**Background**

Our firm rents first-person-view quadcopters to flying schools and film crews. Renters crash them into grass and gravel, and a broken arm now costs us a day of bench work. We need a bare frame for 5-inch propellers, of the "deadcat" kind, whose propellers stay out of the nose camera's picture. We fit our own electronics.

**Goals**

- No propeller within 120° of the nose camera's horizontal view; at least 10 mm between propeller discs.
- A broken arm is changed in the field with one hex key, without opening the body.
- The nose camera tilts up by at least 35°. The GPS can be set from level to 30° tail-down, to suit forward flight.
- The craft is easy to find in grass.
- On flat ground only its feet touch, with 2 mm clear elsewhere.

**Constraints**

- 2,000 frames a year. Price matters a great deal, most of all for parts that break.
- Frame at most 250 g, within a case bay of 260 × 260 × 70 mm.
- Flying weight 880 g, with a battery of up to 290 g under two 20 mm straps and an action camera of up to 160 g.
- Each motor weighs about 35 g and pulls 16 N.
- Knocks: 50 N rearward on a motor, 100 N rearward on the action camera's pivot, 50 N down on the GPS mount, 20 N down on the antennas.
- Motors: four M3 on a 16 mm circle. Flight boards: 30.5 or 20 mm squares, M3, 20 mm of height, with a USB-C plug of 12.35 × 6.5 mm reaching them. Video transmitter: 20, 25.5 or 30.5 mm squares.
- Nose camera: 19 to 20 mm wide, M2. Action camera: two 3 mm fingers, 3.2 mm apart, M5. GPS: 22 × 22 × 6 mm.
- Antennas: three 3.5 mm stems and one SMA connector with a 6.35 mm thread.
- Outdoor use in wet grass and grit.

# The design

**What the loads ask**

Four motors at 16 N lift 64 N. On 0.88 kg that is 73 m/s², or 7.4 g. The battery then presses with 0.29 × 73 = 21 N and the action camera with 12 N. These are small. The arms are loaded hardest, by thrust at the end of a long lever and by knocks on the motor. The other hard cases are the blows on the action camera and the tail.

**Keeping propellers out of the picture**

A 5-inch disc has a radius of 63.5 mm. The camera pivots 102 mm ahead of the centre.

| Motor layout | Clear view | Result |
|---|---|---|
| Square, 167 mm a side, the least that clears the body | 109° | misses 120° |
| The same, camera 12 mm further ahead | 129° | works, with a longer, more exposed nose |
| Wide, 190.8 × 143 mm | 137° | chosen |

The wide layout leaves 143 − 127 = 16 mm between front and rear discs, and nearly 10 mm between disc and body. It costs longer rear arms and unequal levers in roll and pitch.

**Arms that come out alone**

A one-piece floor with four arms is the cheapest to cut, but one broken arm scraps it and means stripping the electronics. I use four loose arms, clamped between a bottom and a middle plate. Two M3 screws from below hold each: a 12 mm one in a press nut, and a 16 mm one in a standoff. The standoff's upper screw keeps it in place meanwhile. The root is forked, so the arm slides out past the head of the board screw there. Left and right roots meet with 0.1 mm between them, so an inward blow passes to the opposite arm.

An arm is flat and drilled through, so it serves the other side when turned over. Four arms need two outlines.

**Arm section and sheet**

The rear arm is the worst under thrust. The clamp's edge is 95 mm from the motor, where the arm is 17.6 mm wide and 5 mm thick.

- Thrust: 6 × 16 × 95 / (17.6 × 5²) = 21 MPa.
- Knock: 36 N acts across the arm, so 6 × 36 × 95 / (5 × 17.6²) = 13 MPa. The shorter front arm takes 46 N across, and 63 mm from its motor it is 16 mm wide: 6 × 46 × 63 / (5 × 16²) = 14 MPa.

Phenolic laminate bears about 100 MPa in bending, so strength is not the issue. Stiffness is.

| Sheet | Rear tip under 16 N | For and against |
|---|---|---|
| Carbon fibre | about 0.5 mm | stiff, but dear, conducts, and shades antennas |
| Phenolic laminate | 16 × 95³ / (3 × 8,000 × 161) = 3.6 mm | cheap, insulates, lets radio through |

I choose phenolic because arms are what renters break. The price is a soft arm: with a 35 g motor alone it rings near 57 Hz, and lower with propeller and foot, which will limit how sharply the flight controller can be tuned. Carbon arms cut to the same outlines fit the same clamp, should the firm want them for film work.

**Body heights**

The feet hold the arms 8 mm above the ground. Above the middle plate, 23 mm standoffs leave the board bay. At nose and tail, where there is no middle plate, the clear height is 30 mm. Four M3 × 22 screws stand up through the middle plate as studs for the boards.

The top plate carries the battery on a 2 mm silicone pad. Its six screws beside and behind the pad are countersunk. Orange side covers fit over the standoffs and are held down by the top plate. They dip in two places so that the straps can pass under the plate, and have a window for the USB plug.

**Nose: two cameras and the first blow**

Two 6 mm aluminium cheeks, 22 mm apart, join bottom and top plates and carry both cameras. A silicone insert in each holds the nose camera, with arcs that stop a camera with two screws a side at 0° and 40°; one with a single screw a side turns freely past both. The M2 screws that hold the camera lock the angle.

The action camera sits on a soft three-pronged fork screwed through the top plate into the cheeks. Under 100 N at the pivot the prongs see 100 × 6.9 / (11.6 × 19.5² / 6) = 0.9 MPa at the floor of their gaps. In flight, 12 N at about 30 mm asks 0.36 N·m of the hinge. I estimate that the M5 clamp holds 1 N·m.

A soft lip hooks over the bottom plate's front edge and takes the first scrape.

**Tail: GPS and antennas**

A bracket sleeved on the tail standoffs carries the GPS hinge. The tray's soft knuckle is 0.4 mm tight on its 5 mm pivot and 0.6 mm tight between the lugs. The loaded tray, about 15 g at 12 mm, asks 0.015 × 73 × 0.012 = 0.013 N·m at full thrust. I estimate 0.2 N·m of friction. The tray stops at 12° up and 35° down.

With 50 N on one lug, the leg beside it is 4.6 × 7 mm where it starts, 18 mm from the hinge: 50 × 18 / (4.6 × 7² / 6) = 24 MPa, with some twist on top. That is about half of what PETG bears.

The antenna mount above it grips each 3.5 mm stem in a 3.3 mm socket. Slits let the leads be laid in from the side.

**Materials and processes at 2,000 a year**

| Pieces | Material | Process | What it asks of the shape |
|---|---|---|---|
| Arms, three plates | phenolic laminate | routed | inside corners of 1.1 mm |
| Cheeks | aluminium 6061-T6 | milled, tapped, anodised | flat bar, pocket corners of 1.6 mm |
| Standoffs | aluminium 6061-T6 | bar, faced, tapped, anodised | one diameter, 5 mm |
| Side covers | polycarbonate, orange | injection moulded | 1.8 mm wall, 1.5° draft |
| Feet, lip, fork, GPS tray, antenna mount | TPU 95A | injection moulded | draft; the antenna mount's slanted holes are drilled |
| Tail bracket | PETG | printed solid | bores in three directions, so a mould would need slides |
| Camera inserts | silicone | moulded | one shape for both sides |
| Battery pad | silicone | die cut | self-adhesive |

Screws, nuts, press nuts and washers are bought. The M3 screws have locking patches.

**Leads**

Three motor leads run along each arm and enter under an arch in the cover. The battery lead rises through a window behind the fork. The GPS lead leaves through the tray's front wall.

**Assembly and service**

1. Stand the four long screws in the bottom plate and thread the arms over them.
2. Add the middle plate with its press nuts and board studs; the studs' heads align the arms by their forks.
3. Run down the middle standoffs, drive the short screws and fit the tail standoffs.
4. Fit the lip, the cheeks with their inserts, the tail bracket with its tray, and the antenna mount.
5. Set the covers over the standoffs and close the top plate.
6. Add the fork and the pad, and push on the feet.

To change an arm, take out two screws with a 2 mm key and pull. The motor then moves to the new arm, so its four screws need button heads for the same key. The motor's leads need plugs outside the cover for this; if they are soldered to the boards, the body has to be opened.

**Check against the brief**

| Target | Verdict |
|---|---|
| 120° clear of propellers | met, 137° |
| 10 mm between discs | met, 16 mm |
| Arm change, one key | open: the frame needs only the 2 mm key, but the firm has yet to confirm motor screws to suit it and lead plugs outside the cover |
| Nose camera 35° | met, 40° |
| GPS level to 30° down | met, 35° |
| Easy to find | orange covers; to be tested |
| 2 mm above ground | met, 2.8 mm at the lip's screws and under the fully tilted tray; about 2.3 mm under the tray at flying weight, as the rear arms sag 3.6 × 2.2 / 16 = 0.5 mm |
| 250 g | met, 221 g |
| 880 g flying weight | not shown: 221 + 290 + 160 + 4 × 35 = 811 g leaves 69 g for propellers and all other electronics, which must be weighed |
| 260 × 260 × 70 mm | met, 236 × 227 × 59 mm |
| Board height 20 mm | met, 23 mm, or 21 mm below a strap 2 mm thick |
| Motor, board, transmitter, USB plug, camera, GPS and antenna fits | met: motor circle 16 mm, board squares 30.5 and 20, transmitter squares 30.5, 25.25 (2.5 mm holes, so M2 fits at 25.5) and 20, plug window over 13 × 8, fork gaps 3.3; the tray's soft lips leave 5.7 mm, so they press on the 6 mm GPS |
| Thrust and motor knock | met in strength, 34 MPa in the rear arm with both at once; the effect of the soft arms on flight is to be tested |
| 100 N on action camera | low stress by calculation; to be tested |
| 50 N on GPS hinge, 20 N on antennas | to be tested |
| Hinge friction | to be tested |
| Battery under two straps | top plate strong enough, 21 × 60 / 4 / (20.4 × 2² / 6) = 23 MPa; the straps' hold is to be tested |
| Wet grass and grit | to be tested; the laminate's cut edges can take up water and need a sealer, not yet specified |
| Price | not costed; piece prices, with moulds spread over 2,000 a year, must be worked out before release, arms and feet first |

Weak spots:

- The arms are soft, as worked out above. This stays open until flown; if the craft can't be tuned well, they must become carbon.
- Eight screws bear on plastic and may only be driven to 0.15 N·m.
- Two of each motor's screws clamp through the foot's 2 mm soft floor. They need to be 2 mm longer than the others, only snugged, and secured with threadlocker. TPU creeps, so their clamp will still slacken: the floor needs metal sleeves, which aren't in the model yet.
- Feet are handed, because the arm tips are not symmetric.

design.py (build123d, millimetres) builds the pieces and their assembly, and ends with product, the parts list, where each made piece names the folder of its shop programs. Part 1 of 2:

FILE: design.py
"""Frame kit of a 5-inch deadcat FPV quadcopter, as it is sold: without motors, boards, camera or battery.

+Y is the nose, the feet stand on Z = 0, and the origin lies in the middle of the four motor axes.
"""

import math

from build123d import *


# ---- Levels ----
FOOT_H = 8
BOTTOM_T, ARM_T, MIDDLE_T, TOP_T, PAD_T = 2.5, 5, 2, 2, 2
BAY_H = 23  # clear height over the stack
TAIL_H = ARM_T + MIDDLE_T + BAY_H  # clear height at nose and tail
BOTTOM_Z = FOOT_H - BOTTOM_T
MIDDLE_Z = FOOT_H + ARM_T
BAY_Z = MIDDLE_Z + MIDDLE_T
TOP_Z = BAY_Z + BAY_H
DECK_Z = TOP_Z + TOP_T

# ---- Screws, standoffs and routed corners ----
M3, M3_PITCH, M3_CORE, M3_CLEAR, M3_PRINTED = 3, 0.5, 2.5, 3.2, 3.4
M2, M2_CLEAR = 2, 2.2
HEAD_ROOM = 6.4  # round the head of an M3 button screw
SINK_D, SINK_LAND = 5, 0.2  # small countersunk head
PRESS_NUT_HOLE = 4.2  # catalogue hole of an M3 press nut
POST_D, POST_THREAD, POST_DRILL = 5, 7.5, 9
LEAD_IN, DRILL_POINT = 0.3, 118
OUTSIDE_R, INSIDE_R = 0.5, 1.1
SOFT_DRAFT = 1  # of the moulded TPU parts
SOFT_GRIP = 0.4  # by which TPU and silicone are tight across what they hold: twice what they stray

# ---- Hole patterns of the body; each (x, y) stands on both sides ----
STACK_Y, STACK_PITCHES = 22, (30.5, 20)  # flight controller standard, M3
VIDEO_Y = -35.5
VIDEO_HOLES = {30.5: M3_CLEAR, 25.25: 2.5, 20: M2_CLEAR}  # transmitter standard; the middle one takes M2 at 25 and 25.5
POST_X, POST_PITCH = 18, 60
FRONT_POST, REAR_POST = (POST_X, STACK_Y + POST_PITCH / 2), (POST_X, STACK_Y - POST_PITCH / 2)
FRONT_NUT, REAR_NUT = (24, 39), (23, 4.5)
TAIL_POST = (9.8, -62.5)
NOSE_X, NOSE_REAR_Y, NOSE_FRONT_Y = 14, 82.5, 100
LIP_SCREW_Y = 109.5
TIE_HOLE = (15.8, -39.5)

# ---- Arms: X runs outward through the motor axis, Y toward the long point of the tip ----
MOTOR_X, MOTOR_Y = 95.4, 71.5
FRONT_SWEEP, REAR_SWEEP = 22, 43.5
MOTOR_CIRCLE, MOTOR_BORE = 16, 6  # 22xx motor base: four M3 on a circle of 16
NECK_X, NECK_HALF, SHANK_TAPER = -14, 6.7, 1.5
MOTOR_PAD_HALF, NOTCH_HALF = 10.5, 9
MOTOR_PAD_SIDE = [(NECK_X, NECK_HALF), (-9.7, MOTOR_PAD_HALF), (-3.6, MOTOR_PAD_HALF), (-2.2, NOTCH_HALF), (1.6, NOTCH_HALF), (3, MOTOR_PAD_HALF)]
ARM_TIP = [(10, -MOTOR_PAD_HALF), (19.8, 5.6), (14.6, MOTOR_PAD_HALF)]
TIP_SLOT_AT, TIP_SLOT_L, TIP_SLOT_W, TIP_SLOT_ANGLE = (9.7, 1.4), 8.8, 2.6, 59
BUTT = 0.05  # left and right roots meet on the centre line
# Roots of the right arms in body coordinates, from the front edge round to the rear edge
FRONT_ROOT = [(25.5, 54.8), (21, 56.8), (14.5, 56.8), (BUTT, 45), (BUTT, 37.5), (2.5, 34), (13.5, 34)]
REAR_ROOT = [(29.3, 5.2), (26.8, 7.8), (21, 11.5), (15.5, 16.5), (12, 13), (2.5, 17), (BUTT, 14.5), (BUTT, -1), (15, -13.3)]
FRONT_SHANK_ENDS, REAR_SHANK_ENDS = (-67, -90), (-97, -93)
ROOT_BLEND, ROOT_FORK_L, ARM_RELEASE = 15, 30, 45

# ---- Plates: right halves, from the nose back ----
CLAMP_EDGE = [(22.5, 54.5), (29.4, 38.5), (26.7, 35.2), (24.5, 33.5), (24.5, 10.5), (26.8, 8.6), (29.4, 5.2), (24.4, -14)]
BOTTOM_NOSE = [(3, 115.5), (5.5, 112.5), (8, 112.5), (10.5, 114.5), (16, 114.5), (17.7, 112), (17.7, 60)]
BOTTOM_TAIL = [(18.2, -17.2), (18.2, -24.5), (15, -27.5), (15, -33.5), (18.2, -36.8), (18.2, -53.5), (15, -56), (14.2, -65.5), (12.5, -67), (6.5, -67), (4.5, -61)]
BOTTOM_WINDOWS = [
    [(10.5, 104), (10.5, 87), (7, 81), (7, 66), (0, 62)],  # the heel of the tilted camera dips into its wide end
    [(0, 29), (5.5, 22), (0, 15)],
    [(0, -20), (5.5, -23), (5.5, -48), (0, -51.3)],
]
MIDDLE_FRONT, MIDDLE_REAR = [(7, 51), (14, 57.5), (19.5, 57.5)], [(14, -14), (7, -7)]
MIDDLE_WINDOW = [(0, 33), (4.5, 28.5), (4.5, 26), (14, 24.5), (14, 19.5), (4.5, 18), (4.5, 15.5), (0, 11)]
NOSE_EDGE = [(6, 101.7), (10.3, 107), (17.7, 105.2)]
FRONT_EAR = [(17.9, 80), (19.3, 58.7), (21.3, 57.5), (23, 47.6), (15.2, 41.7)]
REAR_EAR = [(15.2, 5.2), (23.1, -2), (21.9, -12.3), (16.8, -14.4)]
TOP_TAIL = [(15, -50.7), (14.8, -66.5), (6.7, -71.2), (3.8, -60.3)]
LEAD_WINDOW = [(0, 78.8), (4.4, 76.3), (5.9, 58), (0, 55)]
NOSE_POCKET = [(7.5, 72.8), (12.2, 71.4), (15.1, 61.5), (8.8, 58.8)]
POCKET_DEPTH = 1

# ---- Battery pad; the top plate is pocketed under its windows ----
PAD_EDGE = [(0, 53), (10.9, 58.4), (14.6, 57), (15.2, 50.3), (16.3, 48.2), (18.8, 46.3), (18.8, 44.4), (15.2, 41.7), (15.2, 5.2), (19, 1.7), (19, -2.2),
            (15.6, -3.7), (14.7, -6.6), (15, -9.6), (16.3, -11.8), (17.8, -13), (16.8, -14.4), (15, -50.7), (5.6, -58.7), (3.8, -58.7), (2.6, -56.9)]
PAD_WINDOWS = [
    [(3, 48.1), (11.6, 53), (12.1, 47.7), (8, 44.2), (8, 2.2), (12.1, -1.1), (11.5, -6.8), (3, -2.2)],
    [(3, -10.3), (10.7, -14), (9.5, -48.6), (3, -54.8)],
]

# ---- Feet, in the coordinates of their arm ----
FOOT_EDGE = [(-1, -9.9), (1.7, -12.3), (11.1, -12.3), (21.9, 5.4), (21.9, 6.3), (15.4, 12.3), (1.7, 12.3), (-1, 9.9)]
FOOT_SOLE = [(0.6, -6), (3, -9.4), (9.4, -9.4), (17.8, 4.6), (17.8, 5.5), (13.7, 9.4), (3, 9.4), (0.6, 6)]
FOOT_SKID_H, FOOT_RIM_H, FOOT_FLOOR = 7.5, 2, 2
FOOT_RIM_ZONE = [(12.5, 13), (12.5, -6.6), (15.5, -8.5), (24, 0), (24, 13)]
FOOT_WINDOW, FOOT_WINDOW_BACK = [(4, 0.6), (12, 0.6), (12.8, 5.6), (4.8, 5.6)], 9.6
FOOT_SCREW_BORE, FOOT_SHAFT_BORE, FOOT_BARB, FOOT_BARB_PLAY = 6, 4.5, 0.7, 0.2
FOOT_HOLLOW = [(10.4, -3.8), (16, 5.1), (13.1, 7.6), (10.4, 7.6), (9, 1), (4.2, 0.8), (4.2, -0.8), (9, -1)]  # evens the walls
FOOT_GRIP = 0.15  # a side, by which it is tight on the tip

# ---- Camera cage; heights from the bottom plate ----
CAMERA_W = 20  # 19 to 20 mm micro camera standard, M2
CAMERA_Y, CAMERA_H, CAMERA_TILT = 102, 14, 40
CHEEK_T, CHEEK_CHAMFER, CHEEK_BEVEL = 6, 1, 2
CHEEK_X = NOSE_X - CHEEK_T / 2
CHEEK_EDGE = [(78.5, 0), (113.5, 0), (116, 4), (116, 18), (112, 26), (105, TAIL_H), (78.5, TAIL_H), (78.5, 22), (80.5, 19), (80.5, 11), (78.5, 8)]
CHEEK_WINDOW = [(83.5, 11), (88.8, 8.5), (88.8, 21.5), (83.5, 19)]
CHEEK_R = 1.6
CHEEK_TOP_THREAD, CHEEK_BOTTOM_THREAD, THREAD_RUNOUT = 7, 6.3, 0.8
SEAT_FLATS, FLANGE_FLATS, DAMPER_WEB, DAMPER_RECESS = 16, 18, 4, 13.4
CAMERA_HOLE_PITCH, CAMERA_SQUEEZE = 8, 0.3  # two M2 a side, whose washers press into the damper
LIP_EDGE = [(3.5, 118), (6.5, 114.5), (7.5, 114.5), (10.5, 117), (17, 117), (18.8, 113.5), (19.7, 104.5), (17, 102)]
LIP_T, LIP_H, LIP_PLAY, LIP_RIM_FROM = 2.6, 5, 0.1, 104
LIP_HOOK_W, LIP_HOOK_T, LIP_HOOK_L = 20, 1.4, 1.5
LIP_FLOOR = 1  # under the sunk heads of its screws

# ---- Action camera mount: GoPro fork standard, for two fingers 3 thick and 3.2 apart, M5 ----
FORK_BASE_EDGE = [*NOSE_EDGE, (19.6, 88.7), (17.7, 87.2), (17.7, 79), (10.3, 77.5), (6, 79.5)]
FORK_BASE_T, FORK_BASE_TAPER, FORK_W, FORK_GAP, FORK_MIDDLE, FORK_FILLET = 3.4, 8, 18.2, 3.3, 3, 1
FORK_Y, FORK_H, FORK_R, FORK_BORE, FORK_PLAY = 93, 11.7, 7.5, 5.2, 0.4
FORK_HEEL_Y, FORK_BACK_H, FORK_FRONT_H, FORK_TILT = 80.3, 9.3, 4.8, 45
FORK_DRAFT = 0.5  # of the prongs, which have their standard sizes at the height of the bore
M5, FORK_NUT_FLATS, FORK_NUT_H, FORK_NUT_DEPTH = 5, 8, 2.5, 2.6  # ISO 4035 thin nut, sunk in the right prong

# ---- Side covers; heights from the middle plate ----
COVER_WALL, COVER_DRAFT, COVER_PLAY = 1.8, 1.5, 0.2
COVER_BASE_X, COVER_BASE_Z, COVER_OUT_X = 13, -3, 26.5
COVER_SILL_X, COVER_LEDGE_X = 22, 23  # where it bears on the middle plate, and the top plate on it
COVER_ROWS = [  # y, y at the inner side, top edge (x, z), shoulder (x, z), knee z, x at the base
    (80.5, 81, 18.6, 15.5, 19.2, 14, 12, 18.9),
    (72, 76, 19.4, 19, 20.2, 17.5, 12, 19.7),  # the nose climbs in two slanted steps
    (71, 75, 19.6, 21, 20.4, 19.4, 12, 19.9),
    (68, 72, 19.9, 22, 20.8, 20.4, 12, 20.2),
    (66, 70, 21.2, 24.8, 22.4, 23, 12, 21.6),
    (46.5, 38.8, 24.4, 24.8, 25.4, 23.6, 12, 23.6),
    (38.5, 33.4, 22.9, 21, 25.3, 18, 14, 23.8),
    (6, 12, 20.6, 21, 25.2, 17, 10, 23.8),
    (-0.8, 8.6, 24.4, 24.8, 25.6, 20.5, 9, 23.6),
    (-14, -17.5, 23, 24.8, 26, 16.5, 7.5, 22.8),
    (-20, -20.6, 21.6, 19, 23.2, 15.5, 6, 22.4),
    (-38, -37.5, 18.6, 19, 20.8, 16.5, 6, 20.4),
    (-41.5, -41, 18.6, 23.5, 20.4, 21, 6, 20),
    (-47, -47.5, 18, 23.5, 19.4, 21.5, 6, 19.1),
    (-51.5, -52, 16.7, 22, 17.2, 21, 6, 16.9),
]
COVER_LOWER_EDGE = [(82, 13.5), (63, 0), (53, 0), (49.5, 4.5), (35.5, 4.5), (32.5, 0), (11.5, 0), (8.5, 4.5), (-10, 4.5), (-13, 0.1), (-15.5, 0.1),
                    (-17, -1), (-25.5, -1), (-28, 5.5), (-34, 9), (-44, 17.3), (-53, 20.5)]
COVER_INNER_EDGE = [(18, 85), (18, -8), (16.9, -15), (16.9, -20), (17.8, -21), (15.8, -42), (15.5, -56)]
COVER_WINDOWS = [
    [(19, 19), (29.5, 17), (29.5, 10.5), (27.5, 8), (13.5, 8), (11, 11), (11, 19)],  # passes the body of a USB-C plug, 12.35 x 6.5
    [(-14.8, 15.6), (-14.8, 7.6), (-19.2, 2.2), (-19.2, 13.6)],
    [(64.5, 19), (60.5, 9.5), (58.5, 9.5), (62.5, 19)],  # gills
    [(60, 19), (56, 9.5), (54, 9.5), (58, 19)],
]
COVER_LUGS, COVER_LUG_PLAY = ((7.5, 1.2), (BAY_H - 0.5, 1.8)), 0.3  # height of the middle and thickness
COVER_LUG_ROWS = [(-4.2, 4), (-2.2, 8.2), (8, 9.2)]  # x from the standoff, width

# ---- Tail bracket; heights from the bottom plate ----
BRACKET_H, TOWER_H, SLEEVE_PLAY = 7, 20.2, 0.2
TOWER_FRONT = [(4.8, -60.5), (7, -57.7), (12, -57.7), (14.7, -60)]
TOWER_EDGE = [*TOWER_FRONT, (14.7, -65), (12.7, -68.5), (4.8, -68.5)]
BRACKET_EDGE = [*TOWER_FRONT, (14.7, -71), (16.7, -85.2), (15.9, -87.2), (11.5, -89), (7.5, -89), (7.5, -86.5), (12.4, -83.5), (10.6, -74.5), (4.8, -72.5)]
BRIDGE_EDGE, BRIDGE_Z, BRIDGE_H = [(0, -69.6), (4.8, -66.8), (9, -66.8), (9, -72.5)], 2.4, 7.6
CLIP_EDGE, CLIP_H, CLIP_BORE = [(3.8, -72.5), (2.6, -73.7)], 7.4, 2.4  # takes the sleeve of the receiver's antenna
CLIP_SLIT, CLIP_FLARE = 1.5, 0.8  # passes coax of 1.13 and 1.37 without stretching
HINGE_Y, HINGE_H, LUG_T, LUG_END, LUG_HEEL, LUG_CORNER, LUG_LEAD_IN = -92.5, BRACKET_H / 2, 4, 4.5, 2, 1.5, 0.6
HINGE_L, HINGE_THREAD = 15, 7  # the standoff between the lugs

# ---- GPS tray: for a module of 22 x 22 x 6, whose patch antenna of 18 looks out between the lips ----
TRAY_W, TRAY_H, TRAY_POCKET, TRAY_FLOOR, TRAY_CORNER = 25.1, 9, 22.2, 1, 1.4
TRAY_AHEAD, TRAY_RISE = 3.8, 4.35  # front wall and floor from the hinge
TRAY_TILT, TRAY_TILT_MAX = 17, 35
TRAY_LIP, TRAY_LIP_L, TRAY_LIP_RUN, TRAY_LIP_LAND = 1.8, 16.5, 2, 0.5
TRAY_WINDOW_W, TRAY_WINDOW_TOP = 9.2, 3.7
TRAY_NOTCH_W, TRAY_NOTCH_FLOOR, TRAY_NOTCH_DEPTH = 19, 12, 1.8
KNUCKLE_R, KNUCKLE_W = 3.7, HINGE_L + 1.5 * SOFT_GRIP

# ---- Antenna mount; heights from its underside ----
MOUNT_H = TAIL_H - TOWER_H + SOFT_GRIP / 2  # the top plate squeezes it down on the tail bracket
MOUNT_EDGE = [(7, -57.5), (13, -56), (15.9, -58.5), (15.9, -68), (13.5, -70.5)]
MOUNT_OPENING = [(4, -63), (5.2, -69.5), (2.6, -69.2), (0, -71)]  # its corners are the flared mouths of the slits
NECK_W, NECK_END_Y, NECK_SOLE_END = 26.2, -80.6, [(13.1, -74), (8.5, -80.6)]
TUNNEL_EDGE, TUNNEL_H = [(3.5, -67.3), (6.6, -71.3), (4.8, -74), (4.8, -82)], 5.4  # for the leads
HEAD_AT, HEAD_TILT, HEAD_T = (0, -76, 18.1), 25, 5
HEAD_FACE = [(2.7, 0), (5.8, -2), (7.6, -4.5), (6.6, -19.4)]
HEAD_FOOT = [(4.5, 1), (8, -1.3), (9.8, -4), (8.4, -19.4)]
STEM_BORE, STEM_DEPTH, STEM_FROM_TOP = 3.3, 9, 4.4  # grips an antenna's stem of 3.5
SLIT, SLIT_L = 1.2, 11  # for coax of 1.13; the mould's blades can be no thinner
SMA_D, SMA_FROM_TOP, SMA_FLATS, SMA_WALL = 6.5, 13.6, 8.2, 3.2  # SMA bulkhead standard
SOCKET_AT, SOCKET_SPLAY, SOCKET_FLATS = (11.2, -77.3, 12.4), 18, 7.4


def both(*places):
    """Each place on the right, and its twin on the left."""
    return [(side * x, y) for x, y in places for side in (1, -1)]


def whole(half):
    """The outline whose right half is given."""
    return [*half, *((-x, y) for x, y in reversed(half) if x)]


def flipped(points):
    return [(-x, y) for x, y in points]


def square(y, pitch):
    return both((pitch / 2, y + pitch / 2), (pitch / 2, y - pitch / 2))


def outline(points, outside=0, inside=0, on=Plane.XY):
    """A polygon with its convex corners rounded to outside and its concave ones to inside; a corner's third number is its own radius."""
    if sum(a[0] * b[1] - b[0] * a[1] for a, b in zip(points, [*points[1:], points[0]])) < 0:
        points = points[::-1]
    corners = [Vector(p[:2]) for p in points]
    with BuildSketch(on) as sketch:
        Polygon(*(p[:2] for p in points), align=None)
        for point, before, corner, after in zip(points, [corners[-1], *corners], corners, [*corners[1:], corners[0]]):
            turn = (corner - before).cross(after - corner).Z
            if abs(turn) > 1e-6 and (radius := point[2] if len(point) > 2 else outside if turn > 0 else inside):
                fillet(sketch.vertices().sort_by_distance(corner)[0], radius)
    return sketch.sketch


def window(points, on=Plane.XY):
    """An opening as the router leaves it."""
    return outline(points, INSIDE_R, OUTSIDE_R, on)


def hexagon(flats, radius=0, turn=0, on=Plane.XY):
    corners = [Vector(flats / math.sqrt(3), 0).rotate(Axis.Z, turn + 60 * k) for k in range(6)]
    return outline([(p.X, p.Y) for p in corners], radius, on=on)


def on_arm(point, end):
    """A point of the body's right side in the coordinates of the front (end = 1) or rear (end = -1) arm."""
    sweep = FRONT_SWEEP if end > 0 else REAR_SWEEP
    spot = Vector(point[0] - MOTOR_X, end * point[1] - MOTOR_Y).rotate(Axis.Z, -sweep)
    return spot.X, spot.Y


def shank(x, side):
    return x, side * (NECK_HALF + (NECK_X - x) * math.tan(math.radians(SHANK_TAPER)))


def arm_tip():
    return [*((x, -y) for x, y in MOTOR_PAD_SIDE), *ARM_TIP, *MOTOR_PAD_SIDE[::-1]]


def arm(end, root, shank_ends, screws):
    """One arm serves both sides: the other one is turned over."""
    root = [(*shank(shank_ends[0], end), ROOT_BLEND), *(on_arm(p, end) for p in root), shank(shank_ends[1], -end)]
    stack_x, stack_y = on_arm((STACK_PITCHES[0] / 2, STACK_Y + end * STACK_PITCHES[0] / 2), end)
    with BuildPart() as part:
        extrude(outline([*arm_tip(), *root[::end]], OUTSIDE_R, INSIDE_R), ARM_T)
        with BuildSketch():
            # The fork lets the arm slide out past the heads of the stack screws
            with Locations((stack_x - ROOT_FORK_L / 2, stack_y)):
                SlotCenterToCenter(ROOT_FORK_L, HEAD_ROOM)
            with Locations(TIP_SLOT_AT):
                SlotOverall(TIP_SLOT_L, TIP_SLOT_W, rotation=TIP_SLOT_ANGLE)
        extrude(amount=ARM_T, mode=Mode.SUBTRACT)
        Hole(MOTOR_BORE / 2)
        with PolarLocations(MOTOR_CIRCLE / 2, 4, start_angle=45):
            Hole(M3_CLEAR / 2)
        with Locations(*(on_arm(p, end) for p in screws)):
            Hole(M3_CLEAR / 2)
    return part.part


def make_front_arm():
    return arm(1, FRONT_ROOT, FRONT_SHANK_ENDS, (FRONT_POST, FRONT_NUT))


def make_rear_arm():
    return arm(-1, REAR_ROOT, REAR_SHANK_ENDS, (REAR_POST, REAR_NUT))


def make_bottom_plate():
    with BuildPart() as part:
        extrude(outline(whole([*BOTTOM_NOSE, *CLAMP_EDGE, *BOTTOM_TAIL]), OUTSIDE_R, INSIDE_R), BOTTOM_T)
        for half in BOTTOM_WINDOWS:
            extrude(window(whole(half)), BOTTOM_T, mode=Mode.SUBTRACT)
        with Locations(*both(FRONT_POST, REAR_POST, FRONT_NUT, REAR_NUT, TAIL_POST, (NOSE_X, NOSE_REAR_Y), (NOSE_X, LIP_SCREW_Y))):
            Hole(M3_CLEAR / 2)
        # A hex key reaches the stack screws through these
        for pitch in STACK_PITCHES:
            with Locations(*square(STACK_Y, pitch)):
                Hole(M3_CLEAR / 2)
        for pitch, size in VIDEO_HOLES.items():
            with Locations(*square(VIDEO_Y, pitch)):
                Hole(size / 2)
        with Locations(*both(TIE_HOLE)):
            Hole(M2_CLEAR / 2)
    return part.part


def make_middle_plate():
    with BuildPart() as part:
        extrude(outline(whole([*MIDDLE_FRONT, *CLAMP_EDGE, *MIDDLE_REAR]), OUTSIDE_R, INSIDE_R), MIDDLE_T)
        extrude(window(whole(MIDDLE_WINDOW)), MIDDLE_T, mode=Mode.SUBTRACT)
        with Locations(*both(FRONT_POST, REAR_POST), *(p for pitch in STACK_PITCHES for p in square(STACK_Y, pitch))):
            Hole(M3_CLEAR / 2)
        with Locations(*both(FRONT_NUT, REAR_NUT)):
            Hole(PRESS_NUT_HOLE / 2)
    return part.part


def make_top_plate():
    with BuildPart() as part:
        extrude(outline(whole([*NOSE_EDGE, *FRONT_EAR, *REAR_EAR, *TOP_TAIL]), OUTSIDE_R, INSIDE_R), TOP_T)
        extrude(window(whole(LEAD_WINDOW)), TOP_T, mode=Mode.SUBTRACT)
        for pocket in (NOSE_POCKET, *PAD_WINDOWS):
            for points in (pocket, flipped(pocket)):
                extrude(window(points, Plane.XY.offset(TOP_T)), -POCKET_DEPTH, mode=Mode.SUBTRACT)
        with Locations(*both((NOSE_X, NOSE_REAR_Y), (NOSE_X, NOSE_FRONT_Y))):
            Hole(M3_CLEAR / 2)
        with Locations((0, 0, TOP_T)), Locations(*both(FRONT_POST, REAR_POST, TAIL_POST)):
            CounterSinkHole(M3_CLEAR / 2, SINK_D / 2, counter_sink_angle=90)
    return part.part


def make_battery_pad():
    with BuildPart() as part:
        extrude(outline(whole(PAD_EDGE), OUTSIDE_R, OUTSIDE_R), PAD_T)
        for opening in PAD_WINDOWS:
            for points in (opening, flipped(opening)):
                extrude(outline(points, OUTSIDE_R, OUTSIDE_R), PAD_T, mode=Mode.SUBTRACT)
    return part.part


def standoff(length, thread=POST_THREAD):
    """Round aluminium standoff, M3 in both ends; a short one is drilled through."""
    with BuildPart() as part:
        Cylinder(POST_D / 2, length, align=(Align.CENTER, Align.CENTER, Align.MIN))
        chamfer(part.edges().filter_by(GeomType.CIRCLE), LEAD_IN)
        with Locations(Plane.XY.offset(length), Plane.YX):
            CounterBoreHole(M3_CORE / 2, M3 / 2, thread, POST_DRILL)
    return part.part


def make_middle_standoff():
    return standoff(BAY_H)


def make_tail_standoff():
    return standoff(TAIL_H)


def make_hinge_standoff():
    # The GPS tray turns on it
    return standoff(HINGE_L, HINGE_THREAD)


def make_foot_a():
    """Front right and rear left. It is stretched over the arm's tip: two hooks enter the notches, and the rim closes over the tip as a barb.

    That keeps it on until the buyer's two outer motor screws clamp it."""
    with BuildPart() as part:
        loft([outline(FOOT_SOLE), outline(FOOT_EDGE, on=Plane.XY.offset(FOOT_SKID_H))], ruled=True)
        extrude(outline(FOOT_EDGE, on=Plane.XY.offset(FOOT_SKID_H)), MIDDLE_Z + FOOT_RIM_H - FOOT_SKID_H, taper=SOFT_DRAFT)
        with BuildSketch(Plane.XY.offset(MIDDLE_Z)):
            add(outline(FOOT_EDGE))
            add(outline(FOOT_RIM_ZONE), mode=Mode.SUBTRACT)
        extrude(amount=FOOT_RIM_H, mode=Mode.SUBTRACT)
        with BuildSketch(Plane.XY.offset(FOOT_H)):
            add(outline(arm_tip(), OUTSIDE_R, INSIDE_R))
            offset(amount=-FOOT_GRIP)
        extrude(amount=ARM_T + FOOT_BARB_PLAY, mode=Mode.SUBTRACT)
        # The barb has a lead-in above it
        barb = [(-FOOT_BARB, MIDDLE_Z + FOOT_BARB_PLAY), (LEAD_IN, MIDDLE_Z + FOOT_RIM_H)]
        loft([outline([(x + shift, y) for x, y in arm_tip()], on=Plane.XY.offset(z)) for shift, z in barb], ruled=True, mode=Mode.SUBTRACT)
        extrude(outline(FOOT_HOLLOW, on=Plane.XY.offset(FOOT_H)), FOOT_FLOOR - FOOT_H, taper=SOFT_DRAFT, mode=Mode.SUBTRACT)
        extrude(outline(FOOT_WINDOW, on=Plane.XZ.offset(-FOOT_WINDOW_BACK)), -MOTOR_PAD_HALF, mode=Mode.SUBTRACT)
        # The two outer motor screws pass through it, and the motor's shaft clip clears it
        with Locations(Plane.YX), PolarLocations(MOTOR_CIRCLE / 2, 2, start_angle=45, angular_range=180):
            CounterBoreHole(M3_CLEAR / 2, FOOT_SCREW_BORE / 2, FOOT_H - FOOT_FLOOR, FOOT_H)
        Hole(FOOT_SHAFT_BORE / 2)
    return part.part


def make_foot_b():
    """Front left and rear right."""
    return mirror(make_foot_a(), Plane.XZ)


def cheek_holes():
    """The tapped holes in a cheek's edges: y, z, the way in, and the length of thread. The upper front one runs through into the seat."""
    through = TAIL_H - CAMERA_H - SEAT_FLATS / 2 + 2 * M3_PITCH
    return [(NOSE_REAR_Y, TAIL_H, -1, CHEEK_TOP_THREAD), (NOSE_FRONT_Y, TAIL_H, -1, through), *((y, 0, 1, CHEEK_BOTTOM_THREAD) for y in (NOSE_REAR_Y, LIP_SCREW_Y))]


def make_right_cheek():
    """Its inner face is X = 0."""
    with BuildPart() as part:
        extrude(outline(CHEEK_EDGE, CHEEK_R, CHEEK_R, Plane.YZ), CHEEK_T)
        chamfer(part.faces().sort_by(Axis.X)[-1].edges(), CHEEK_CHAMFER)
        extrude(outline(CHEEK_WINDOW, CHEEK_R, on=Plane.YZ), CHEEK_T, mode=Mode.SUBTRACT)
        # The bevel opens the camera's view
        front = max(y for y, _ in CHEEK_EDGE)
        extrude(outline([(0, front - CHEEK_BEVEL), (CHEEK_BEVEL, front), (0, front)]), TAIL_H, mode=Mode.SUBTRACT)
        # The seat keys the damper, and is turned by half the tilt, so that one damper serves both sides
        inner_face, turn = Plane.YZ.shift_origin((0, CAMERA_Y, CAMERA_H)), 90 + CAMERA_TILT / 2
        extrude(hexagon(SEAT_FLATS, CHEEK_R, turn, inner_face), CHEEK_T, mode=Mode.SUBTRACT)
        mouth = part.faces().sort_by(Axis.X)[0].inner_wires().sort_by(SortBy.LENGTH)[-1]
        chamfer(mouth.edges(), LEAD_IN)
        for y, z, way, thread in cheek_holes():
            with Locations(Plane((CHEEK_T / 2, y, z), z_dir=(0, 0, -way))):
                Hole(M3 / 2, thread)
                Hole(M3_CORE / 2, thread + THREAD_RUNOUT)
    return part.part


def make_left_cheek():
    return mirror(make_right_cheek(), Plane.YZ)


def make_camera_damper():
    """A silicone insert that is pressed into its cheek. Z points outward from the cheek's inner face.

    A camera with two holes a side tilts in the arcs, whose ends stop it, and one with a single hole in the middle; its screws lock the angle.
    On a camera of 19 they draw each insert half a millimetre inward in its seat."""
    flange_t, plug, snug = CHEEK_X - CAMERA_W / 2, SEAT_FLATS + SOFT_GRIP, M2 - SOFT_GRIP / 2
    with BuildPart() as part:
        extrude(hexagon(FLANGE_FLATS, CHEEK_R), -flange_t)
        extrude(hexagon(plug, CHEEK_R + SOFT_GRIP / 2), CHEEK_T)
        chamfer(part.faces().sort_by(Axis.Z)[-1].edges(), LEAD_IN)
        with Locations((0, 0, CHEEK_T)):
            CounterBoreHole(snug / 2, DAMPER_RECESS / 2, CHEEK_T + flange_t - DAMPER_WEB)
        with BuildSketch():
            with BuildLine(mode=Mode.PRIVATE):
                arcs = [CenterArc((0, 0), CAMERA_HOLE_PITCH / 2, middle - CAMERA_TILT / 2, CAMERA_TILT) for middle in (0, 180)]
            for arc in arcs:
                SlotArc(arc, snug)
        extrude(amount=CHEEK_T, both=True, mode=Mode.SUBTRACT)
    return part.part


def make_front_lip():
    """A bumper that slides over the bottom plate's nose and hooks over its edge.

    The front cheek screws clamp it to the plate, with their heads sunk in its skid"""
    top, nose = Plane.XY.offset(LIP_H), outline(whole(BOTTOM_NOSE), OUTSIDE_R, INSIDE_R)
    with BuildPart() as part:
        extrude(outline(whole(LIP_EDGE), on=top), -LIP_H, taper=SOFT_DRAFT)
        with BuildSketch(Plane.XY.offset(LIP_T)):
            add(nose)
            offset(amount=LIP_PLAY)
            with Locations((0, LIP_RIM_FROM)):
                Rectangle(4 * NOSE_X, NOSE_X, align=(Align.CENTER, Align.MAX))
        extrude(amount=BOTTOM_T, mode=Mode.SUBTRACT)
        with BuildSketch(top):
            add(outline(whole(LIP_EDGE)))
            with Locations((0, LIP_SCREW_Y)):
                Rectangle(LIP_HOOK_W, 2 * NOSE_X, mode=Mode.INTERSECT)
            with Locations((0, -LIP_HOOK_L)):
                add(nose, mode=Mode.SUBTRACT)
        extrude(amount=LIP_HOOK_T)
        with Locations(*hanging(both((NOSE_X, LIP_SCREW_Y)), 0)):
            CounterBoreHole(M3_CLEAR / 2, HEAD_ROOM / 2, LIP_T - LIP_FLOOR, LIP_T)
    return part.part


def prong_lean(z):
    """How far the draft sets a prong's face out at that height."""
    return (FORK_H - z) * math.tan(math.radians(FORK_DRAFT))


def fork_gap(side):
    """The room for the camera's right (side = 1) or left finger."""
    levels = (0, FORK_H + 2 * FORK_R)
    across = [*((FORK_MIDDLE / 2 + prong_lean(z), z) for z in levels), *((FORK_MIDDLE / 2 + FORK_GAP - prong_lean(z), z) for z in levels[::-1])]
    with BuildPart() as part:
        with BuildSketch(Plane.YZ):
            with Locations((FORK_Y, FORK_H)):
                Circle(FORK_R + FORK_PLAY)
                # Room for the camera's fingers at their greatest tilt
                Rectangle(2 * (FORK_R + FORK_PLAY), 2 * FORK_R, rotation=FORK_TILT, align=(Align.CENTER, Align.MIN))
            with Locations((FORK_Y, FORK_BACK_H)):
                Rectangle(3 * FORK_R, 2 * FORK_R, align=(Align.MAX, Align.MIN))
            with Locations((FORK_Y, FORK_FRONT_H)):
                Rectangle(2 * FORK_R, 2 * FORK_R, align=Align.MIN)
        extrude(amount=FORK_W / 2, both=True)
        extrude(outline([(side * x, z) for x, z in across], on=Plane.XZ.offset(-FORK_Y)), 2 * FORK_R, both=True, mode=Mode.INTERSECT)
    return part.part


def fork_core():
    """The bore for the camera's thumb screw, and the pocket with a lead-in that its nut is pressed into"""
    side_face = Plane.YZ.offset(FORK_W / 2).shift_origin((FORK_W / 2, FORK_Y, FORK_H))
    pocket = FORK_NUT_FLATS - SOFT_GRIP
    with BuildPart() as part:
        with Locations(Plane.YZ), Locations((FORK_Y, FORK_H)):
            Cylinder(FORK_BORE / 2, FORK_W + LEAD_IN)
        extrude(hexagon(pocket, on=side_face), -FORK_NUT_DEPTH)
        extrude(hexagon(FORK_NUT_FLATS + 4 * LEAD_IN, on=side_face.offset(LEAD_IN)), -2 * LEAD_IN - SOFT_GRIP / 2, taper=45)
    return part.part


def make_action_camera_mount():
    """The thumb screw bends its soft outer prongs onto the camera's fingers."""
    pivot, gaps, core = (FORK_Y, FORK_H), [fork_gap(side) for side in (1, -1)], fork_core()
    with BuildPart() as part:
        extrude(outline(whole(FORK_BASE_EDGE)), FORK_BASE_T, taper=FORK_BASE_TAPER)
        with BuildSketch(Plane.YZ):
            with Locations(pivot):
                Circle(FORK_R)
            # The back of the prongs runs from the heel to a tangent of their crown
            heel = Vector(FORK_HEEL_Y, FORK_BASE_T)
            reach = heel - Vector(pivot)
            tangent = Vector(pivot) + reach.normalized().rotate(Axis.Z, -math.degrees(math.acos(FORK_R / reach.length))) * FORK_R
            front = [(FORK_Y + FORK_R + prong_lean(z), z) for z in (FORK_BASE_T, FORK_H)]
            add(outline([(heel.X, heel.Y), *front, (tangent.X, tangent.Y)]))
        extrude(amount=FORK_W / 2 + FORK_FILLET, both=True)
        # A buttress is left at the foot of each outer prong
        wide, top = FORK_W / 2 + FORK_FILLET, FORK_H + FORK_R
        flank = [(wide, FORK_BASE_T), (wide, top), *((FORK_W / 2 + prong_lean(z), z) for z in (top, FORK_BASE_T + 2 * FORK_FILLET))]
        for points in (flank, flipped(flank)):
            extrude(outline(points, on=Plane.XZ.offset(-FORK_Y)), 2 * FORK_R, both=True, mode=Mode.SUBTRACT)
        add([*gaps, core], mode=Mode.SUBTRACT)
        with Locations(*both((NOSE_X, NOSE_REAR_Y), (NOSE_X, NOSE_FRONT_Y))):
            Hole(M3_PRINTED / 2)
    return part.part


def cover_body(wall=0):
    """The faceted hull of the right cover; with wall, the room inside it. The mould opens along X."""
    slope, sections = math.tan(math.radians(COVER_DRAFT)), []
    # Under a ramp the room also steps along Y, so that the wall stays even
    ramps = [0, *(math.tan(math.atan2(a[3] - b[3], a[0] - b[0]) / 2) for a, b in zip(COVER_ROWS, COVER_ROWS[1:])), 0]
    for k, (y, inner_y, top_x, top_z, side_x, side_z, knee_z, base_x) in enumerate(COVER_ROWS):
        y, inner_y = (v + wall * (ramps[k] + ramps[k + 1]) for v in (y, inner_y))
        crest = (COVER_BASE_X, inner_y, top_z - wall + slope * (top_x - COVER_BASE_X))
        skin = [(top_x - wall / 2, top_z - wall), (side_x - wall, side_z - wall / 2), (side_x - wall, knee_z), (base_x - wall, COVER_BASE_Z)]
        if wall:
            skin[0] = (min(skin[0][0], skin[1][0] - COVER_PLAY), skin[0][1])
        sections.append([crest, *((x, y, z) for x, z in skin), (COVER_BASE_X, inner_y, COVER_BASE_Z)])
    # Each facet is flat: a four-sided one that would twist is creased along its diagonal
    facets = [sections[0], sections[-1]]
    for row, following in zip(sections, sections[1:]):
        facets += [[row[k - 1], row[k], following[k], following[k - 1]] for k in range(len(row))]
    faces = []
    for corners in facets:
        a, b, c = (Vector(p) for p in corners[:3])
        normal = (b - a).cross(c - a).normalized()
        flat = all(abs((Vector(p) - a).dot(normal)) < 1e-9 for p in corners)
        faces += [Face(Wire.make_polygon(p)) for p in ([corners] if flat else [[corners[-1], *corners[k:k + 2]] for k in range(len(corners) - 2)])]
    return Solid(Shell(faces)).fix()


def cover_hull():
    """What the cavity forms: the hull with its lower edge, arches and windows."""
    reach = COVER_OUT_X - COVER_BASE_X
    rise = math.tan(math.radians(COVER_DRAFT))
    with BuildPart() as part:
        add(cover_body())
        below = [*COVER_LOWER_EDGE, (COVER_LOWER_EDGE[-1][0], 2 * COVER_BASE_Z), (COVER_LOWER_EDGE[0][0], 2 * COVER_BASE_Z)]
        start = Plane((COVER_BASE_X, 0, -rise * (COVER_SILL_X - COVER_BASE_X)), x_dir=(0, 1, 0), z_dir=(1, 0, 0))
        extrude(outline(below, on=start), reach * math.hypot(1, rise), dir=(1, 0, rise), mode=Mode.SUBTRACT)
        for points in COVER_WINDOWS:
            extrude(outline(points, on=Plane.YZ.offset(COVER_OUT_X)), -POST_D - COVER_WALL, taper=COVER_DRAFT, mode=Mode.SUBTRACT)
    return part.part


def make_right_cover():
    slope = math.tan(math.radians(COVER_DRAFT))
    with BuildPart() as lugs:
        for x, y in (FRONT_POST, REAR_POST):
            for z, thick in COVER_LUGS:
                for along, width in COVER_LUG_ROWS:
                    with BuildSketch(Plane.YZ.offset(x + along)):
                        with Locations((y, z)):
                            Rectangle(width, thick + slope * along)
                loft(ruled=True)
        add(cover_body(COVER_WALL / 2), mode=Mode.INTERSECT)
    with BuildPart() as part:
        add(cover_hull())
        add(cover_body(COVER_WALL), mode=Mode.SUBTRACT)
        inboard = [*COVER_INNER_EDGE, (0, COVER_INNER_EDGE[-1][1]), (0, COVER_INNER_EDGE[0][1])]
        extrude(outline(inboard), TAIL_H, both=True, mode=Mode.SUBTRACT)
        add(lugs.part)
        # The top plate's ears lie in its rim and hold it down on the middle plate
        ears = [(x + COVER_PLAY * 1.5, y) for x, y in (*FRONT_EAR, *REAR_EAR)]
        ledge = Plane((COVER_LEDGE_X, 0, BAY_H), x_dir=(1, 0, slope / 2), z_dir=(-slope / 2, 0, 1))
        extrude(outline([(x - COVER_LEDGE_X, y) for x, y in (*ears, (0, ears[-1][1] - 7), (0, ears[0][1]))], on=ledge), 2 * TOP_T, mode=Mode.SUBTRACT)
        with Locations(FRONT_POST, REAR_POST):
            Hole((POST_D + COVER_LUG_PLAY) / 2)
    return part.part


def make_left_cover():
    return mirror(make_right_cover(), Plane.YZ)


def make_tail_bracket():
    """Sleeved on the tail standoffs; it carries the GPS hinge and the receiver's antenna."""
    tilt = math.radians(TRAY_TILT_MAX)
    # The tray's floor lies on the slope of the lugs at its greatest tilt
    slope_at = lambda up: HINGE_Y - (TRAY_RISE - up * math.cos(tilt)) / math.sin(tilt)
    end_y = HINGE_Y - LUG_END
    end_z = HINGE_H + (TRAY_RISE - LUG_END * math.sin(tilt)) / math.cos(tilt)
    lug = [(HINGE_Y + LUG_T, 0), (HINGE_Y + LUG_T, BRACKET_H), (slope_at(HINGE_H), BRACKET_H), (end_y, end_z), (end_y, LUG_HEEL), (end_y + LUG_HEEL, 0)]
    inner, outer = HINGE_L / 2, HINGE_L / 2 + LUG_T
    corner = [(outer, end_y), (outer, end_y + LUG_CORNER), (outer - LUG_CORNER, end_y)]
    lead_in = [(inner, BRACKET_H), (inner + LUG_LEAD_IN, BRACKET_H), (inner, BRACKET_H - LUG_LEAD_IN)]
    with BuildPart() as part:
        extrude(outline(BRACKET_EDGE), BRACKET_H)
        extrude(outline(TOWER_EDGE), TOWER_H)
        extrude(outline(lug, on=Plane.YZ.offset(HINGE_L / 2)), LUG_T)
        extrude(outline(corner), BRACKET_H, mode=Mode.SUBTRACT)
        extrude(outline(lead_in, on=Plane.XZ.offset(-end_y)), -LUG_END - LUG_T, mode=Mode.SUBTRACT)
        mirror(about=Plane.YZ)
        extrude(outline(whole(BRIDGE_EDGE), on=Plane.XY.offset(BRIDGE_Z)), BRIDGE_H)
        # The clip stands out of the bridge on a slope, so that it prints without support
        clip_foot = [(x, y + CLIP_EDGE[0][1] - CLIP_EDGE[1][1]) for x, y in CLIP_EDGE]
        loft([outline(whole(edge), on=Plane.XY.offset(BRIDGE_Z + z)) for edge, z in ((clip_foot, 0), (CLIP_EDGE, BRIDGE_Z), (CLIP_EDGE, BRIDGE_H))], ruled=True)
        with BuildSketch(Plane.XZ.offset(-CLIP_EDGE[1][1])):
            with Locations((0, CLIP_H)):
                Circle(CLIP_BORE / 2)
            top = BRIDGE_Z + BRIDGE_H
            add(outline(whole([(CLIP_SLIT / 2, CLIP_H), (CLIP_SLIT / 2, top - CLIP_FLARE), (CLIP_SLIT / 2 + CLIP_FLARE, top)])))
        extrude(amount=-BRIDGE_H, mode=Mode.SUBTRACT)
        with Locations(*hanging(both(TAIL_POST), 0)):
            CounterSinkHole((POST_D + SLEEVE_PLAY) / 2, POST_D / 2 + 2 * LEAD_IN, counter_sink_angle=90)
        with Locations(Plane.YZ), Locations((HINGE_Y, HINGE_H)):
            Hole(M3_PRINTED / 2)
    return part.part


def tray_hull():
    """The outside of the GPS tray, with its knuckle. Its hinge is the X axis."""
    with BuildPart() as knuckle:
        with BuildSketch(Plane.YZ):
            Circle(KNUCKLE_R)
            add(outline([(KNUCKLE_R, 0), (TRAY_AHEAD, TRAY_RISE), (-2 * KNUCKLE_R, TRAY_RISE), (-KNUCKLE_R, 0)]))
        extrude(amount=KNUCKLE_W, both=True)
        with BuildSketch(Plane.XY.offset(TRAY_RISE)):
            Rectangle(KNUCKLE_W + 2 * TRAY_RISE * math.tan(math.radians(SOFT_DRAFT)), TRAY_W)
        extrude(amount=-TRAY_H, taper=SOFT_DRAFT, mode=Mode.INTERSECT)
    with BuildPart() as part:
        with BuildSketch(Plane.XY.offset(TRAY_RISE)) as plan:
            with Locations((0, TRAY_AHEAD - TRAY_W / 2)):
                Rectangle(TRAY_W, TRAY_W)
            chamfer(plan.vertices(), TRAY_CORNER)
        extrude(amount=TRAY_H, taper=-SOFT_DRAFT)
        add(knuckle.part)
    return part.part


def make_gps_tray():
    """Its soft knuckle is tight on the hinge standoff and between the lugs."""
    middle, floor, top = TRAY_AHEAD - TRAY_W / 2, TRAY_RISE + TRAY_FLOOR, TRAY_RISE + TRAY_H
    with BuildPart() as part:
        add(tray_hull())
        with BuildSketch(Plane.XY.offset(floor)):
            with Locations((0, middle)):
                Rectangle(TRAY_POCKET, TRAY_POCKET)
        extrude(amount=TRAY_H, taper=-SOFT_DRAFT, mode=Mode.SUBTRACT)
        # Lips on three walls; their tops slope as a lead-in, and the module spreads the walls
        tip, root = TRAY_POCKET / 2 - TRAY_LIP, TRAY_POCKET / 2 + LEAD_IN
        for turn in (0, 180, 270):
            levels = []
            for drop, edge in ((0, root - LEAD_IN / 3), (TRAY_LIP, tip), (TRAY_LIP + TRAY_LIP_LAND, tip)):
                half = TRAY_LIP_L / 2 - TRAY_LIP_RUN * (root - edge) / (root - tip)
                lip = [(root, TRAY_LIP_L / 2), (edge, half), (edge, -half), (root, -TRAY_LIP_L / 2)]
                levels.append(outline(lip, on=Plane(Location((0, middle, top - drop), (0, 0, turn)))))
            loft(levels, ruled=True)
        front_wall = Plane.XZ.offset(-middle - TRAY_POCKET / 2)
        notch = whole([(TRAY_NOTCH_W / 2, top), (TRAY_NOTCH_FLOOR / 2, top - TRAY_NOTCH_DEPTH)])
        for opening in (notch, tray_window()):
            extrude(outline(opening, on=front_wall), -TRAY_AHEAD, mode=Mode.SUBTRACT)
        with Locations(Plane.YZ.offset(KNUCKLE_W / 2 + LEAD_IN)):
            CounterSinkHole((POST_D - SOFT_GRIP) / 2, POST_D / 2 + 1.5 * LEAD_IN, counter_sink_angle=90)
    return part.part


def tray_window():
    """For the GPS lead, in the front wall."""
    return whole([(TRAY_WINDOW_W / 2, TRAY_RISE + TRAY_H - TRAY_WINDOW_TOP), (TRAY_WINDOW_W / 2, TRAY_RISE + TRAY_FLOOR)])


def antenna_face(back=0):
    """The sloping top of the antenna mount's head, at that distance from its front edge."""
    return Plane(Location(HEAD_AT, (HEAD_TILT, 0, 0)) * Pos(0, -back))


def stem_mouths():
    """The right and left sockets, then the middle one."""
    splayed = [Plane(Location((side * SOCKET_AT[0], *SOCKET_AT[1:]), (HEAD_TILT, side * SOCKET_SPLAY, 0))) for side in (1, -1)]
    return [*splayed, antenna_face(STEM_FROM_TOP)]


def antenna_hull():
    """The outside of the antenna mount: sleeves, neck, head and two splayed sockets."""
    head = antenna_face()
    # The neck is as deep as the sleeves; a facet under each socket narrows its sole
    with BuildPart() as neck:
        extrude(outline(whole([(NECK_W / 2, MOUNT_EDGE[-2][1]), (NECK_W / 2, NECK_END_Y)])), MOUNT_H, taper=SOFT_DRAFT)
        for side in (1, -1):
            a, b, c = (Vector(side * x, y, z) for x, y, z in (*((*p, 0) for p in NECK_SOLE_END), (NECK_W / 2, NECK_END_Y, MOUNT_H)))
            split(bisect_by=Plane(a, z_dir=(b - a).cross(c - a) * side))
    with BuildPart() as part:
        loft([outline(whole(HEAD_FACE), on=head), outline(whole(HEAD_FOOT), on=head.offset(-HEAD_T))], ruled=True)
        extrude(outline(whole(HEAD_FOOT), on=head.offset(-HEAD_T)), -MOUNT_H)
        split(bisect_by=Plane.XY.offset(TUNNEL_H))
        add(neck.part)
        for mouth in stem_mouths()[:2]:
            with BuildSketch(mouth):
                RegularPolygon(SOCKET_FLATS / 2, 8, major_radius=False, rotation=22.5)
            extrude(amount=-MOUNT_H)
        extrude(outline(whole(MOUNT_EDGE)), MOUNT_H, taper=SOFT_DRAFT)
        extrude(outline(whole(TUNNEL_EDGE)), TUNNEL_H, taper=SOFT_DRAFT, mode=Mode.SUBTRACT)
        # The SMA adapter's hexagon slides into this channel
        with BuildSketch(antenna_face(SMA_FROM_TOP).offset(-SMA_WALL)):
            add(hexagon(SMA_FLATS, turn=30))
            Rectangle(SMA_FLATS, SMA_FLATS, align=(Align.CENTER, Align.MAX))
        extrude(amount=-MOUNT_H, taper=-SOFT_DRAFT, mode=Mode.SUBTRACT)
    return part.part

def antenna_moulding():
    """The antenna mount before its slanted holes are drilled."""
    with BuildPart() as part:
        add(antenna_hull())
        extrude(outline(whole(MOUNT_OPENING)), 2 * MOUNT_H, taper=-SOFT_DRAFT, mode=Mode.SUBTRACT)
        with Locations(*hanging(both(TAIL_POST), 0)):
            CounterSinkHole((POST_D - SOFT_GRIP / 2) / 2, POST_D / 2 + LEAD_IN, counter_sink_angle=90)
        # Each lead is laid in from the opening through an upright slit; then the stem is pushed down on the socket's floor
        for mouth in stem_mouths():
            ahead = Vector(-mouth.z_dir.X, -mouth.z_dir.Y)
            upright = Plane(mouth.origin, x_dir=ahead, z_dir=ahead.cross(Vector(0, 0, 1)))
            on_axis = lambda depth: (depth * ahead.length, -depth * mouth.z_dir.Z)
            above, end = on_axis(-STEM_BORE), on_axis(STEM_DEPTH - 2 * SLIT)
            slit = [above, end, (end[0], -2 * MOUNT_H), (SLIT_L, -2 * MOUNT_H), (SLIT_L, above[1])]
            extrude(outline(slit, on=upright), SLIT / 2, both=True, mode=Mode.SUBTRACT)
    return part.part


def make_antenna_mount():
    """Three sockets for the stems of the video unit's antennas, and a hole for an SMA adapter."""
    with BuildPart() as part:
        add(antenna_moulding())
        with Locations(*stem_mouths()):
            CounterSinkHole(STEM_BORE / 2, STEM_BORE / 2 + LEAD_IN, STEM_DEPTH, 90)
            with Locations((0, 0, -STEM_DEPTH)):
                Cone(0, STEM_BORE / 2, STEM_BORE / 2 / math.tan(math.radians(DRILL_POINT / 2)), align=(Align.CENTER, Align.CENTER, Align.MAX), mode=Mode.SUBTRACT)
        with Locations(antenna_face(SMA_FROM_TOP)):
            Hole(SMA_D / 2, SMA_WALL)
    return part.part


# ---- Bought parts ----
BUTTON_D, BUTTON_H, BUTTON_TOP, BUTTON_RIM, KEY_FLATS, KEY_DEPTH, TIP_CHAMFER = 5.7, 1.65, 2.9, 0.3, 2, 1.1, 0.35
NUT_FLATS, NUT_H = 5.5, 2.4
PRESS_NUT_D, PRESS_NUT_H, PRESS_NUT_SHANK = 6.3, 1.5, 0.9
SUNK_L = 8
CAP_D, CAP_H, CAP_L, CAP_KEY, WASHER_D, WASHER_T = 3.8, 2, 6, 1.5, 5, 0.3


def hex_socket(top):
    with BuildSketch(Plane.XY.offset(top)) as sketch:
        RegularPolygon(KEY_FLATS / 2, 6, major_radius=False)
    return sketch.sketch


def make_button_screw(length):
    with BuildPart() as part:
        with BuildSketch(Plane.XZ):
            with BuildLine():
                side = Polyline((BUTTON_TOP / 2, BUTTON_H), (0, BUTTON_H), (0, -length), (M3 / 2 - TIP_CHAMFER, -length), (M3 / 2, TIP_CHAMFER - length),
                                (M3 / 2, 0), (BUTTON_D / 2, 0), (BUTTON_D / 2, BUTTON_RIM))
                RadiusArc(side @ 1, side @ 0, -M3)
            make_face()
        revolve(axis=Axis.Z)
        extrude(hex_socket(BUTTON_H), -KEY_DEPTH, mode=Mode.SUBTRACT)
    return part.part


def make_sunk_screw():
    """Its origin lies where the cone ends, level with the plate."""
    section = [(0, SINK_LAND), (0, SINK_LAND - SUNK_L), (M3 / 2 - TIP_CHAMFER, SINK_LAND - SUNK_L), (M3 / 2, SINK_LAND + TIP_CHAMFER - SUNK_L),
               (M3 / 2, (M3 - SINK_D) / 2), (SINK_D / 2, 0), (SINK_D / 2, SINK_LAND)]
    with BuildPart() as part:
        revolve(outline(section, on=Plane.XZ), Axis.Z)
        extrude(hex_socket(SINK_LAND), -KEY_DEPTH, mode=Mode.SUBTRACT)
    return part.part


def make_nut(thread=M3, flats=NUT_FLATS, height=NUT_H):
    with BuildPart() as part:
        extrude(hexagon(flats, turn=30), height)
        Hole(thread / 2)
    return part.part


def make_camera_screw():
    with BuildPart() as part:
        Cylinder(M2 / 2, CAP_L, align=(Align.CENTER, Align.CENTER, Align.MAX))
        Cylinder(CAP_D / 2, CAP_H, align=(Align.CENTER, Align.CENTER, Align.MIN))
        chamfer(part.edges().filter_by(GeomType.CIRCLE).sort_by(Axis.Z)[0], M2 / 10)
        extrude(hexagon(CAP_KEY, on=Plane.XY.offset(CAP_H)), -KEY_DEPTH, mode=Mode.SUBTRACT)
    return part.part


def make_camera_washer():
    with BuildPart() as part:
        Cylinder(WASHER_D / 2, WASHER_T, align=(Align.CENTER, Align.CENTER, Align.MIN))
        Hole(M2_CLEAR / 2)
    return part.part


def make_press_nut():
    with BuildPart() as part:
        Cylinder(PRESS_NUT_D / 2, PRESS_NUT_H, align=(Align.CENTER, Align.CENTER, Align.MIN))
        Cylinder(PRESS_NUT_HOLE / 2, PRESS_NUT_SHANK, align=(Align.CENTER, Align.CENTER, Align.MAX))
        Hole(M3 / 2)
    return part.part


def at_motor(side, end, z):
    """An arm's coordinates on the right (side = 1) or left, at the front (end = 1) or rear."""
    sweep = FRONT_SWEEP if end > 0 else -REAR_SWEEP
    return Location((side * MOTOR_X, end * MOTOR_Y, z), (0, 0, sweep if side > 0 else 180 - sweep))


def standing(places, z):
    return [Pos(x, y, z) for x, y in places]


def hanging(places, z):
    """For screws that are driven from below."""
    return [Location((x, y, z), (180, 0, 0)) for x, y in places]


def copies(name, *numbers):
    return [f"{name}-{n}" for n in numbers]


if __name__ == "__main__":
    front_arm, rear_arm, foot_a, foot_b = make_front_arm(), make_rear_arm(), make_foot_a(), make_foot_b()
    middle_standoff, tail_standoff, damper = make_middle_standoff(), make_tail_standoff(), make_camera_damper()
    screw = {length: make_button_screw(length) for length in (8, 10, 12, 16, 22)}
    sunk_screw, nut, press_nut = make_sunk_screw(), make_nut(), make_press_nut()
    camera_screw, camera_washer = make_camera_screw(), make_camera_washer()
    turned_over = Location((0, 0, ARM_T), (180, 0, 0))
    camera_z, hinge_z = FOOT_H + CAMERA_H, FOOT_H + HINGE_H
    stack = square(STACK_Y, STACK_PITCHES[0])
    seats = [Location((side * CHEEK_X, CAMERA_Y, camera_z), (CAMERA_TILT / 2, side * 90, 0)) for side in (1, -1)]
    washer_x = CAMERA_W / 2 + DAMPER_WEB - CAMERA_SQUEEZE
    camera_holes = [Location((side * washer_x, CAMERA_Y, camera_z + up * CAMERA_HOLE_PITCH / 2), (0, side * 90, 0)) for side in (1, -1) for up in (1, -1)]

    assembly = Compound(children=[
        Pos(0, 0, BOTTOM_Z) * make_bottom_plate(),  # Bottom plate-1
        at_motor(1, 1, FOOT_H) * front_arm,  # Front arm-1
        at_motor(-1, 1, FOOT_H) * turned_over * front_arm,  # Front arm-2
        at_motor(1, -1, FOOT_H) * turned_over * rear_arm,  # Rear arm-1
        at_motor(-1, -1, FOOT_H) * rear_arm,  # Rear arm-2
        *[at_motor(side, side, 0) * foot_a for side in (1, -1)],  # Foot A
        *[at_motor(side, -side, 0) * foot_b for side in (1, -1)],  # Foot B
        Pos(0, 0, MIDDLE_Z) * make_middle_plate(),  # Middle plate-1
        *[place * press_nut for place in standing(both(FRONT_NUT, REAR_NUT), BAY_Z)],  # Press nut
        *[place * screw[22] for place in hanging(stack, MIDDLE_Z)],  # Stack screw
        *[place * nut for place in standing(stack, BAY_Z)],  # Stack nut
        *[place * screw[12] for place in hanging(both(FRONT_NUT, REAR_NUT), BOTTOM_Z)],  # Screw M3x12
        *[place * screw[16] for place in hanging(both(FRONT_POST, REAR_POST), BOTTOM_Z)],  # Screw M3x16
        *[place * middle_standoff for place in standing(both(FRONT_POST, REAR_POST), BAY_Z)],  # Middle standoff
        *[place * tail_standoff for place in standing(both(TAIL_POST), FOOT_H)],  # Tail standoff
        *[place * screw[8] for place in hanging(both(TAIL_POST, (NOSE_X, NOSE_REAR_Y)), BOTTOM_Z)],  # Screw M3x8
        *[place * screw[8] for place in hanging(both((NOSE_X, LIP_SCREW_Y)), BOTTOM_Z - LIP_FLOOR)],  # Screw M3x8
        Pos(CHEEK_X, 0, FOOT_H) * make_right_cheek(),  # Right cheek-1
        Pos(-CHEEK_X, 0, FOOT_H) * make_left_cheek(),  # Left cheek-1
        *[seat * damper for seat in seats],  # Camera damper
        *[place * camera_washer for place in camera_holes],  # Camera washer
        *[place * Pos(0, 0, WASHER_T) * camera_screw for place in camera_holes],  # Camera screw
        Pos(0, 0, BOTTOM_Z - LIP_T) * make_front_lip(),  # Front lip-1
        Pos(0, 0, BAY_Z) * make_right_cover(),  # Right cover-1
        Pos(0, 0, BAY_Z) * make_left_cover(),  # Left cover-1
        Pos(0, 0, FOOT_H) * make_tail_bracket(),  # Tail bracket-1
        Location((-HINGE_L / 2, HINGE_Y, hinge_z), (0, 90, 0)) * make_hinge_standoff(),  # Hinge standoff-1
        *[Location((side * (HINGE_L / 2 + LUG_T), HINGE_Y, hinge_z), (0, side * 90, 0)) * screw[10] for side in (1, -1)],  # Screw M3x10
        Location((0, HINGE_Y, hinge_z), (TRAY_TILT, 0, 0)) * make_gps_tray(),  # GPS tray-1
        Pos(0, 0, TOP_Z - MOUNT_H) * make_antenna_mount(),  # Antenna mount-1
        Pos(0, 0, TOP_Z) * make_top_plate(),  # Top plate-1
        *[place * sunk_screw for place in standing(both(FRONT_POST, REAR_POST, TAIL_POST), DECK_Z)],  # Countersunk screw
        Pos(0, 0, DECK_Z) * make_action_camera_mount(),  # Action camera mount-1
        Location((FORK_W / 2 - FORK_NUT_DEPTH, FORK_Y, DECK_Z + FORK_H), (0, 90, 0)) * make_nut(M5, FORK_NUT_FLATS, FORK_NUT_H),  # Fork nut-1
        *[place * screw[10] for place in standing(both((NOSE_X, NOSE_REAR_Y), (NOSE_X, NOSE_FRONT_Y)), DECK_Z + FORK_BASE_T)],  # Screw M3x10
        Pos(0, 0, DECK_Z) * make_battery_pad(),  # Battery pad-1
    ])

    CARBON = {"material": "phenolic laminate", "finish": "#3a3a3c plastic"}
    PRINTED = {"material": "PETG", "finish": "#1a1a1c plastic"}
    ELASTIC = {**PRINTED, "material": "TPU"}
    ANODISED = {"material": "aluminium 6061-T6", "finish": "black anodised"}
    ORANGE = {"material": "PC", "finish": "#f8620f plastic"}
    ABOVE, BELOW = {"from": [0, 0, 1], "travel": 45}, {"from": [0, 0, -1], "travel": 25}
    feet = {"Foot A-1": "Front arm-1", "Foot A-2": "Rear arm-2", "Foot B-1": "Rear arm-1", "Foot B-2": "Front arm-2"}
    cheeks = [(1, "right", "Right cheek-1", "Camera damper-1", (1, 2)), (-1, "left", "Left cheek-1", "Camera damper-2", (3, 4))]
    # Turned up, the tray's front edge comes down on the bracket
    tray_up = math.degrees(math.asin(HINGE_H / math.hypot(TRAY_AHEAD, TRAY_RISE)) - math.atan2(TRAY_RISE, TRAY_AHEAD)) - TRAY_TILT
    unscrewed = {"short screw": 360 * 12 / M3_PITCH, "long screw": 360 * 16 / M3_PITCH}
    product = {
        "name": "5-inch deadcat FPV drone frame",
        "yearly": 2000,
        "part_of": "FPV quadcopter",
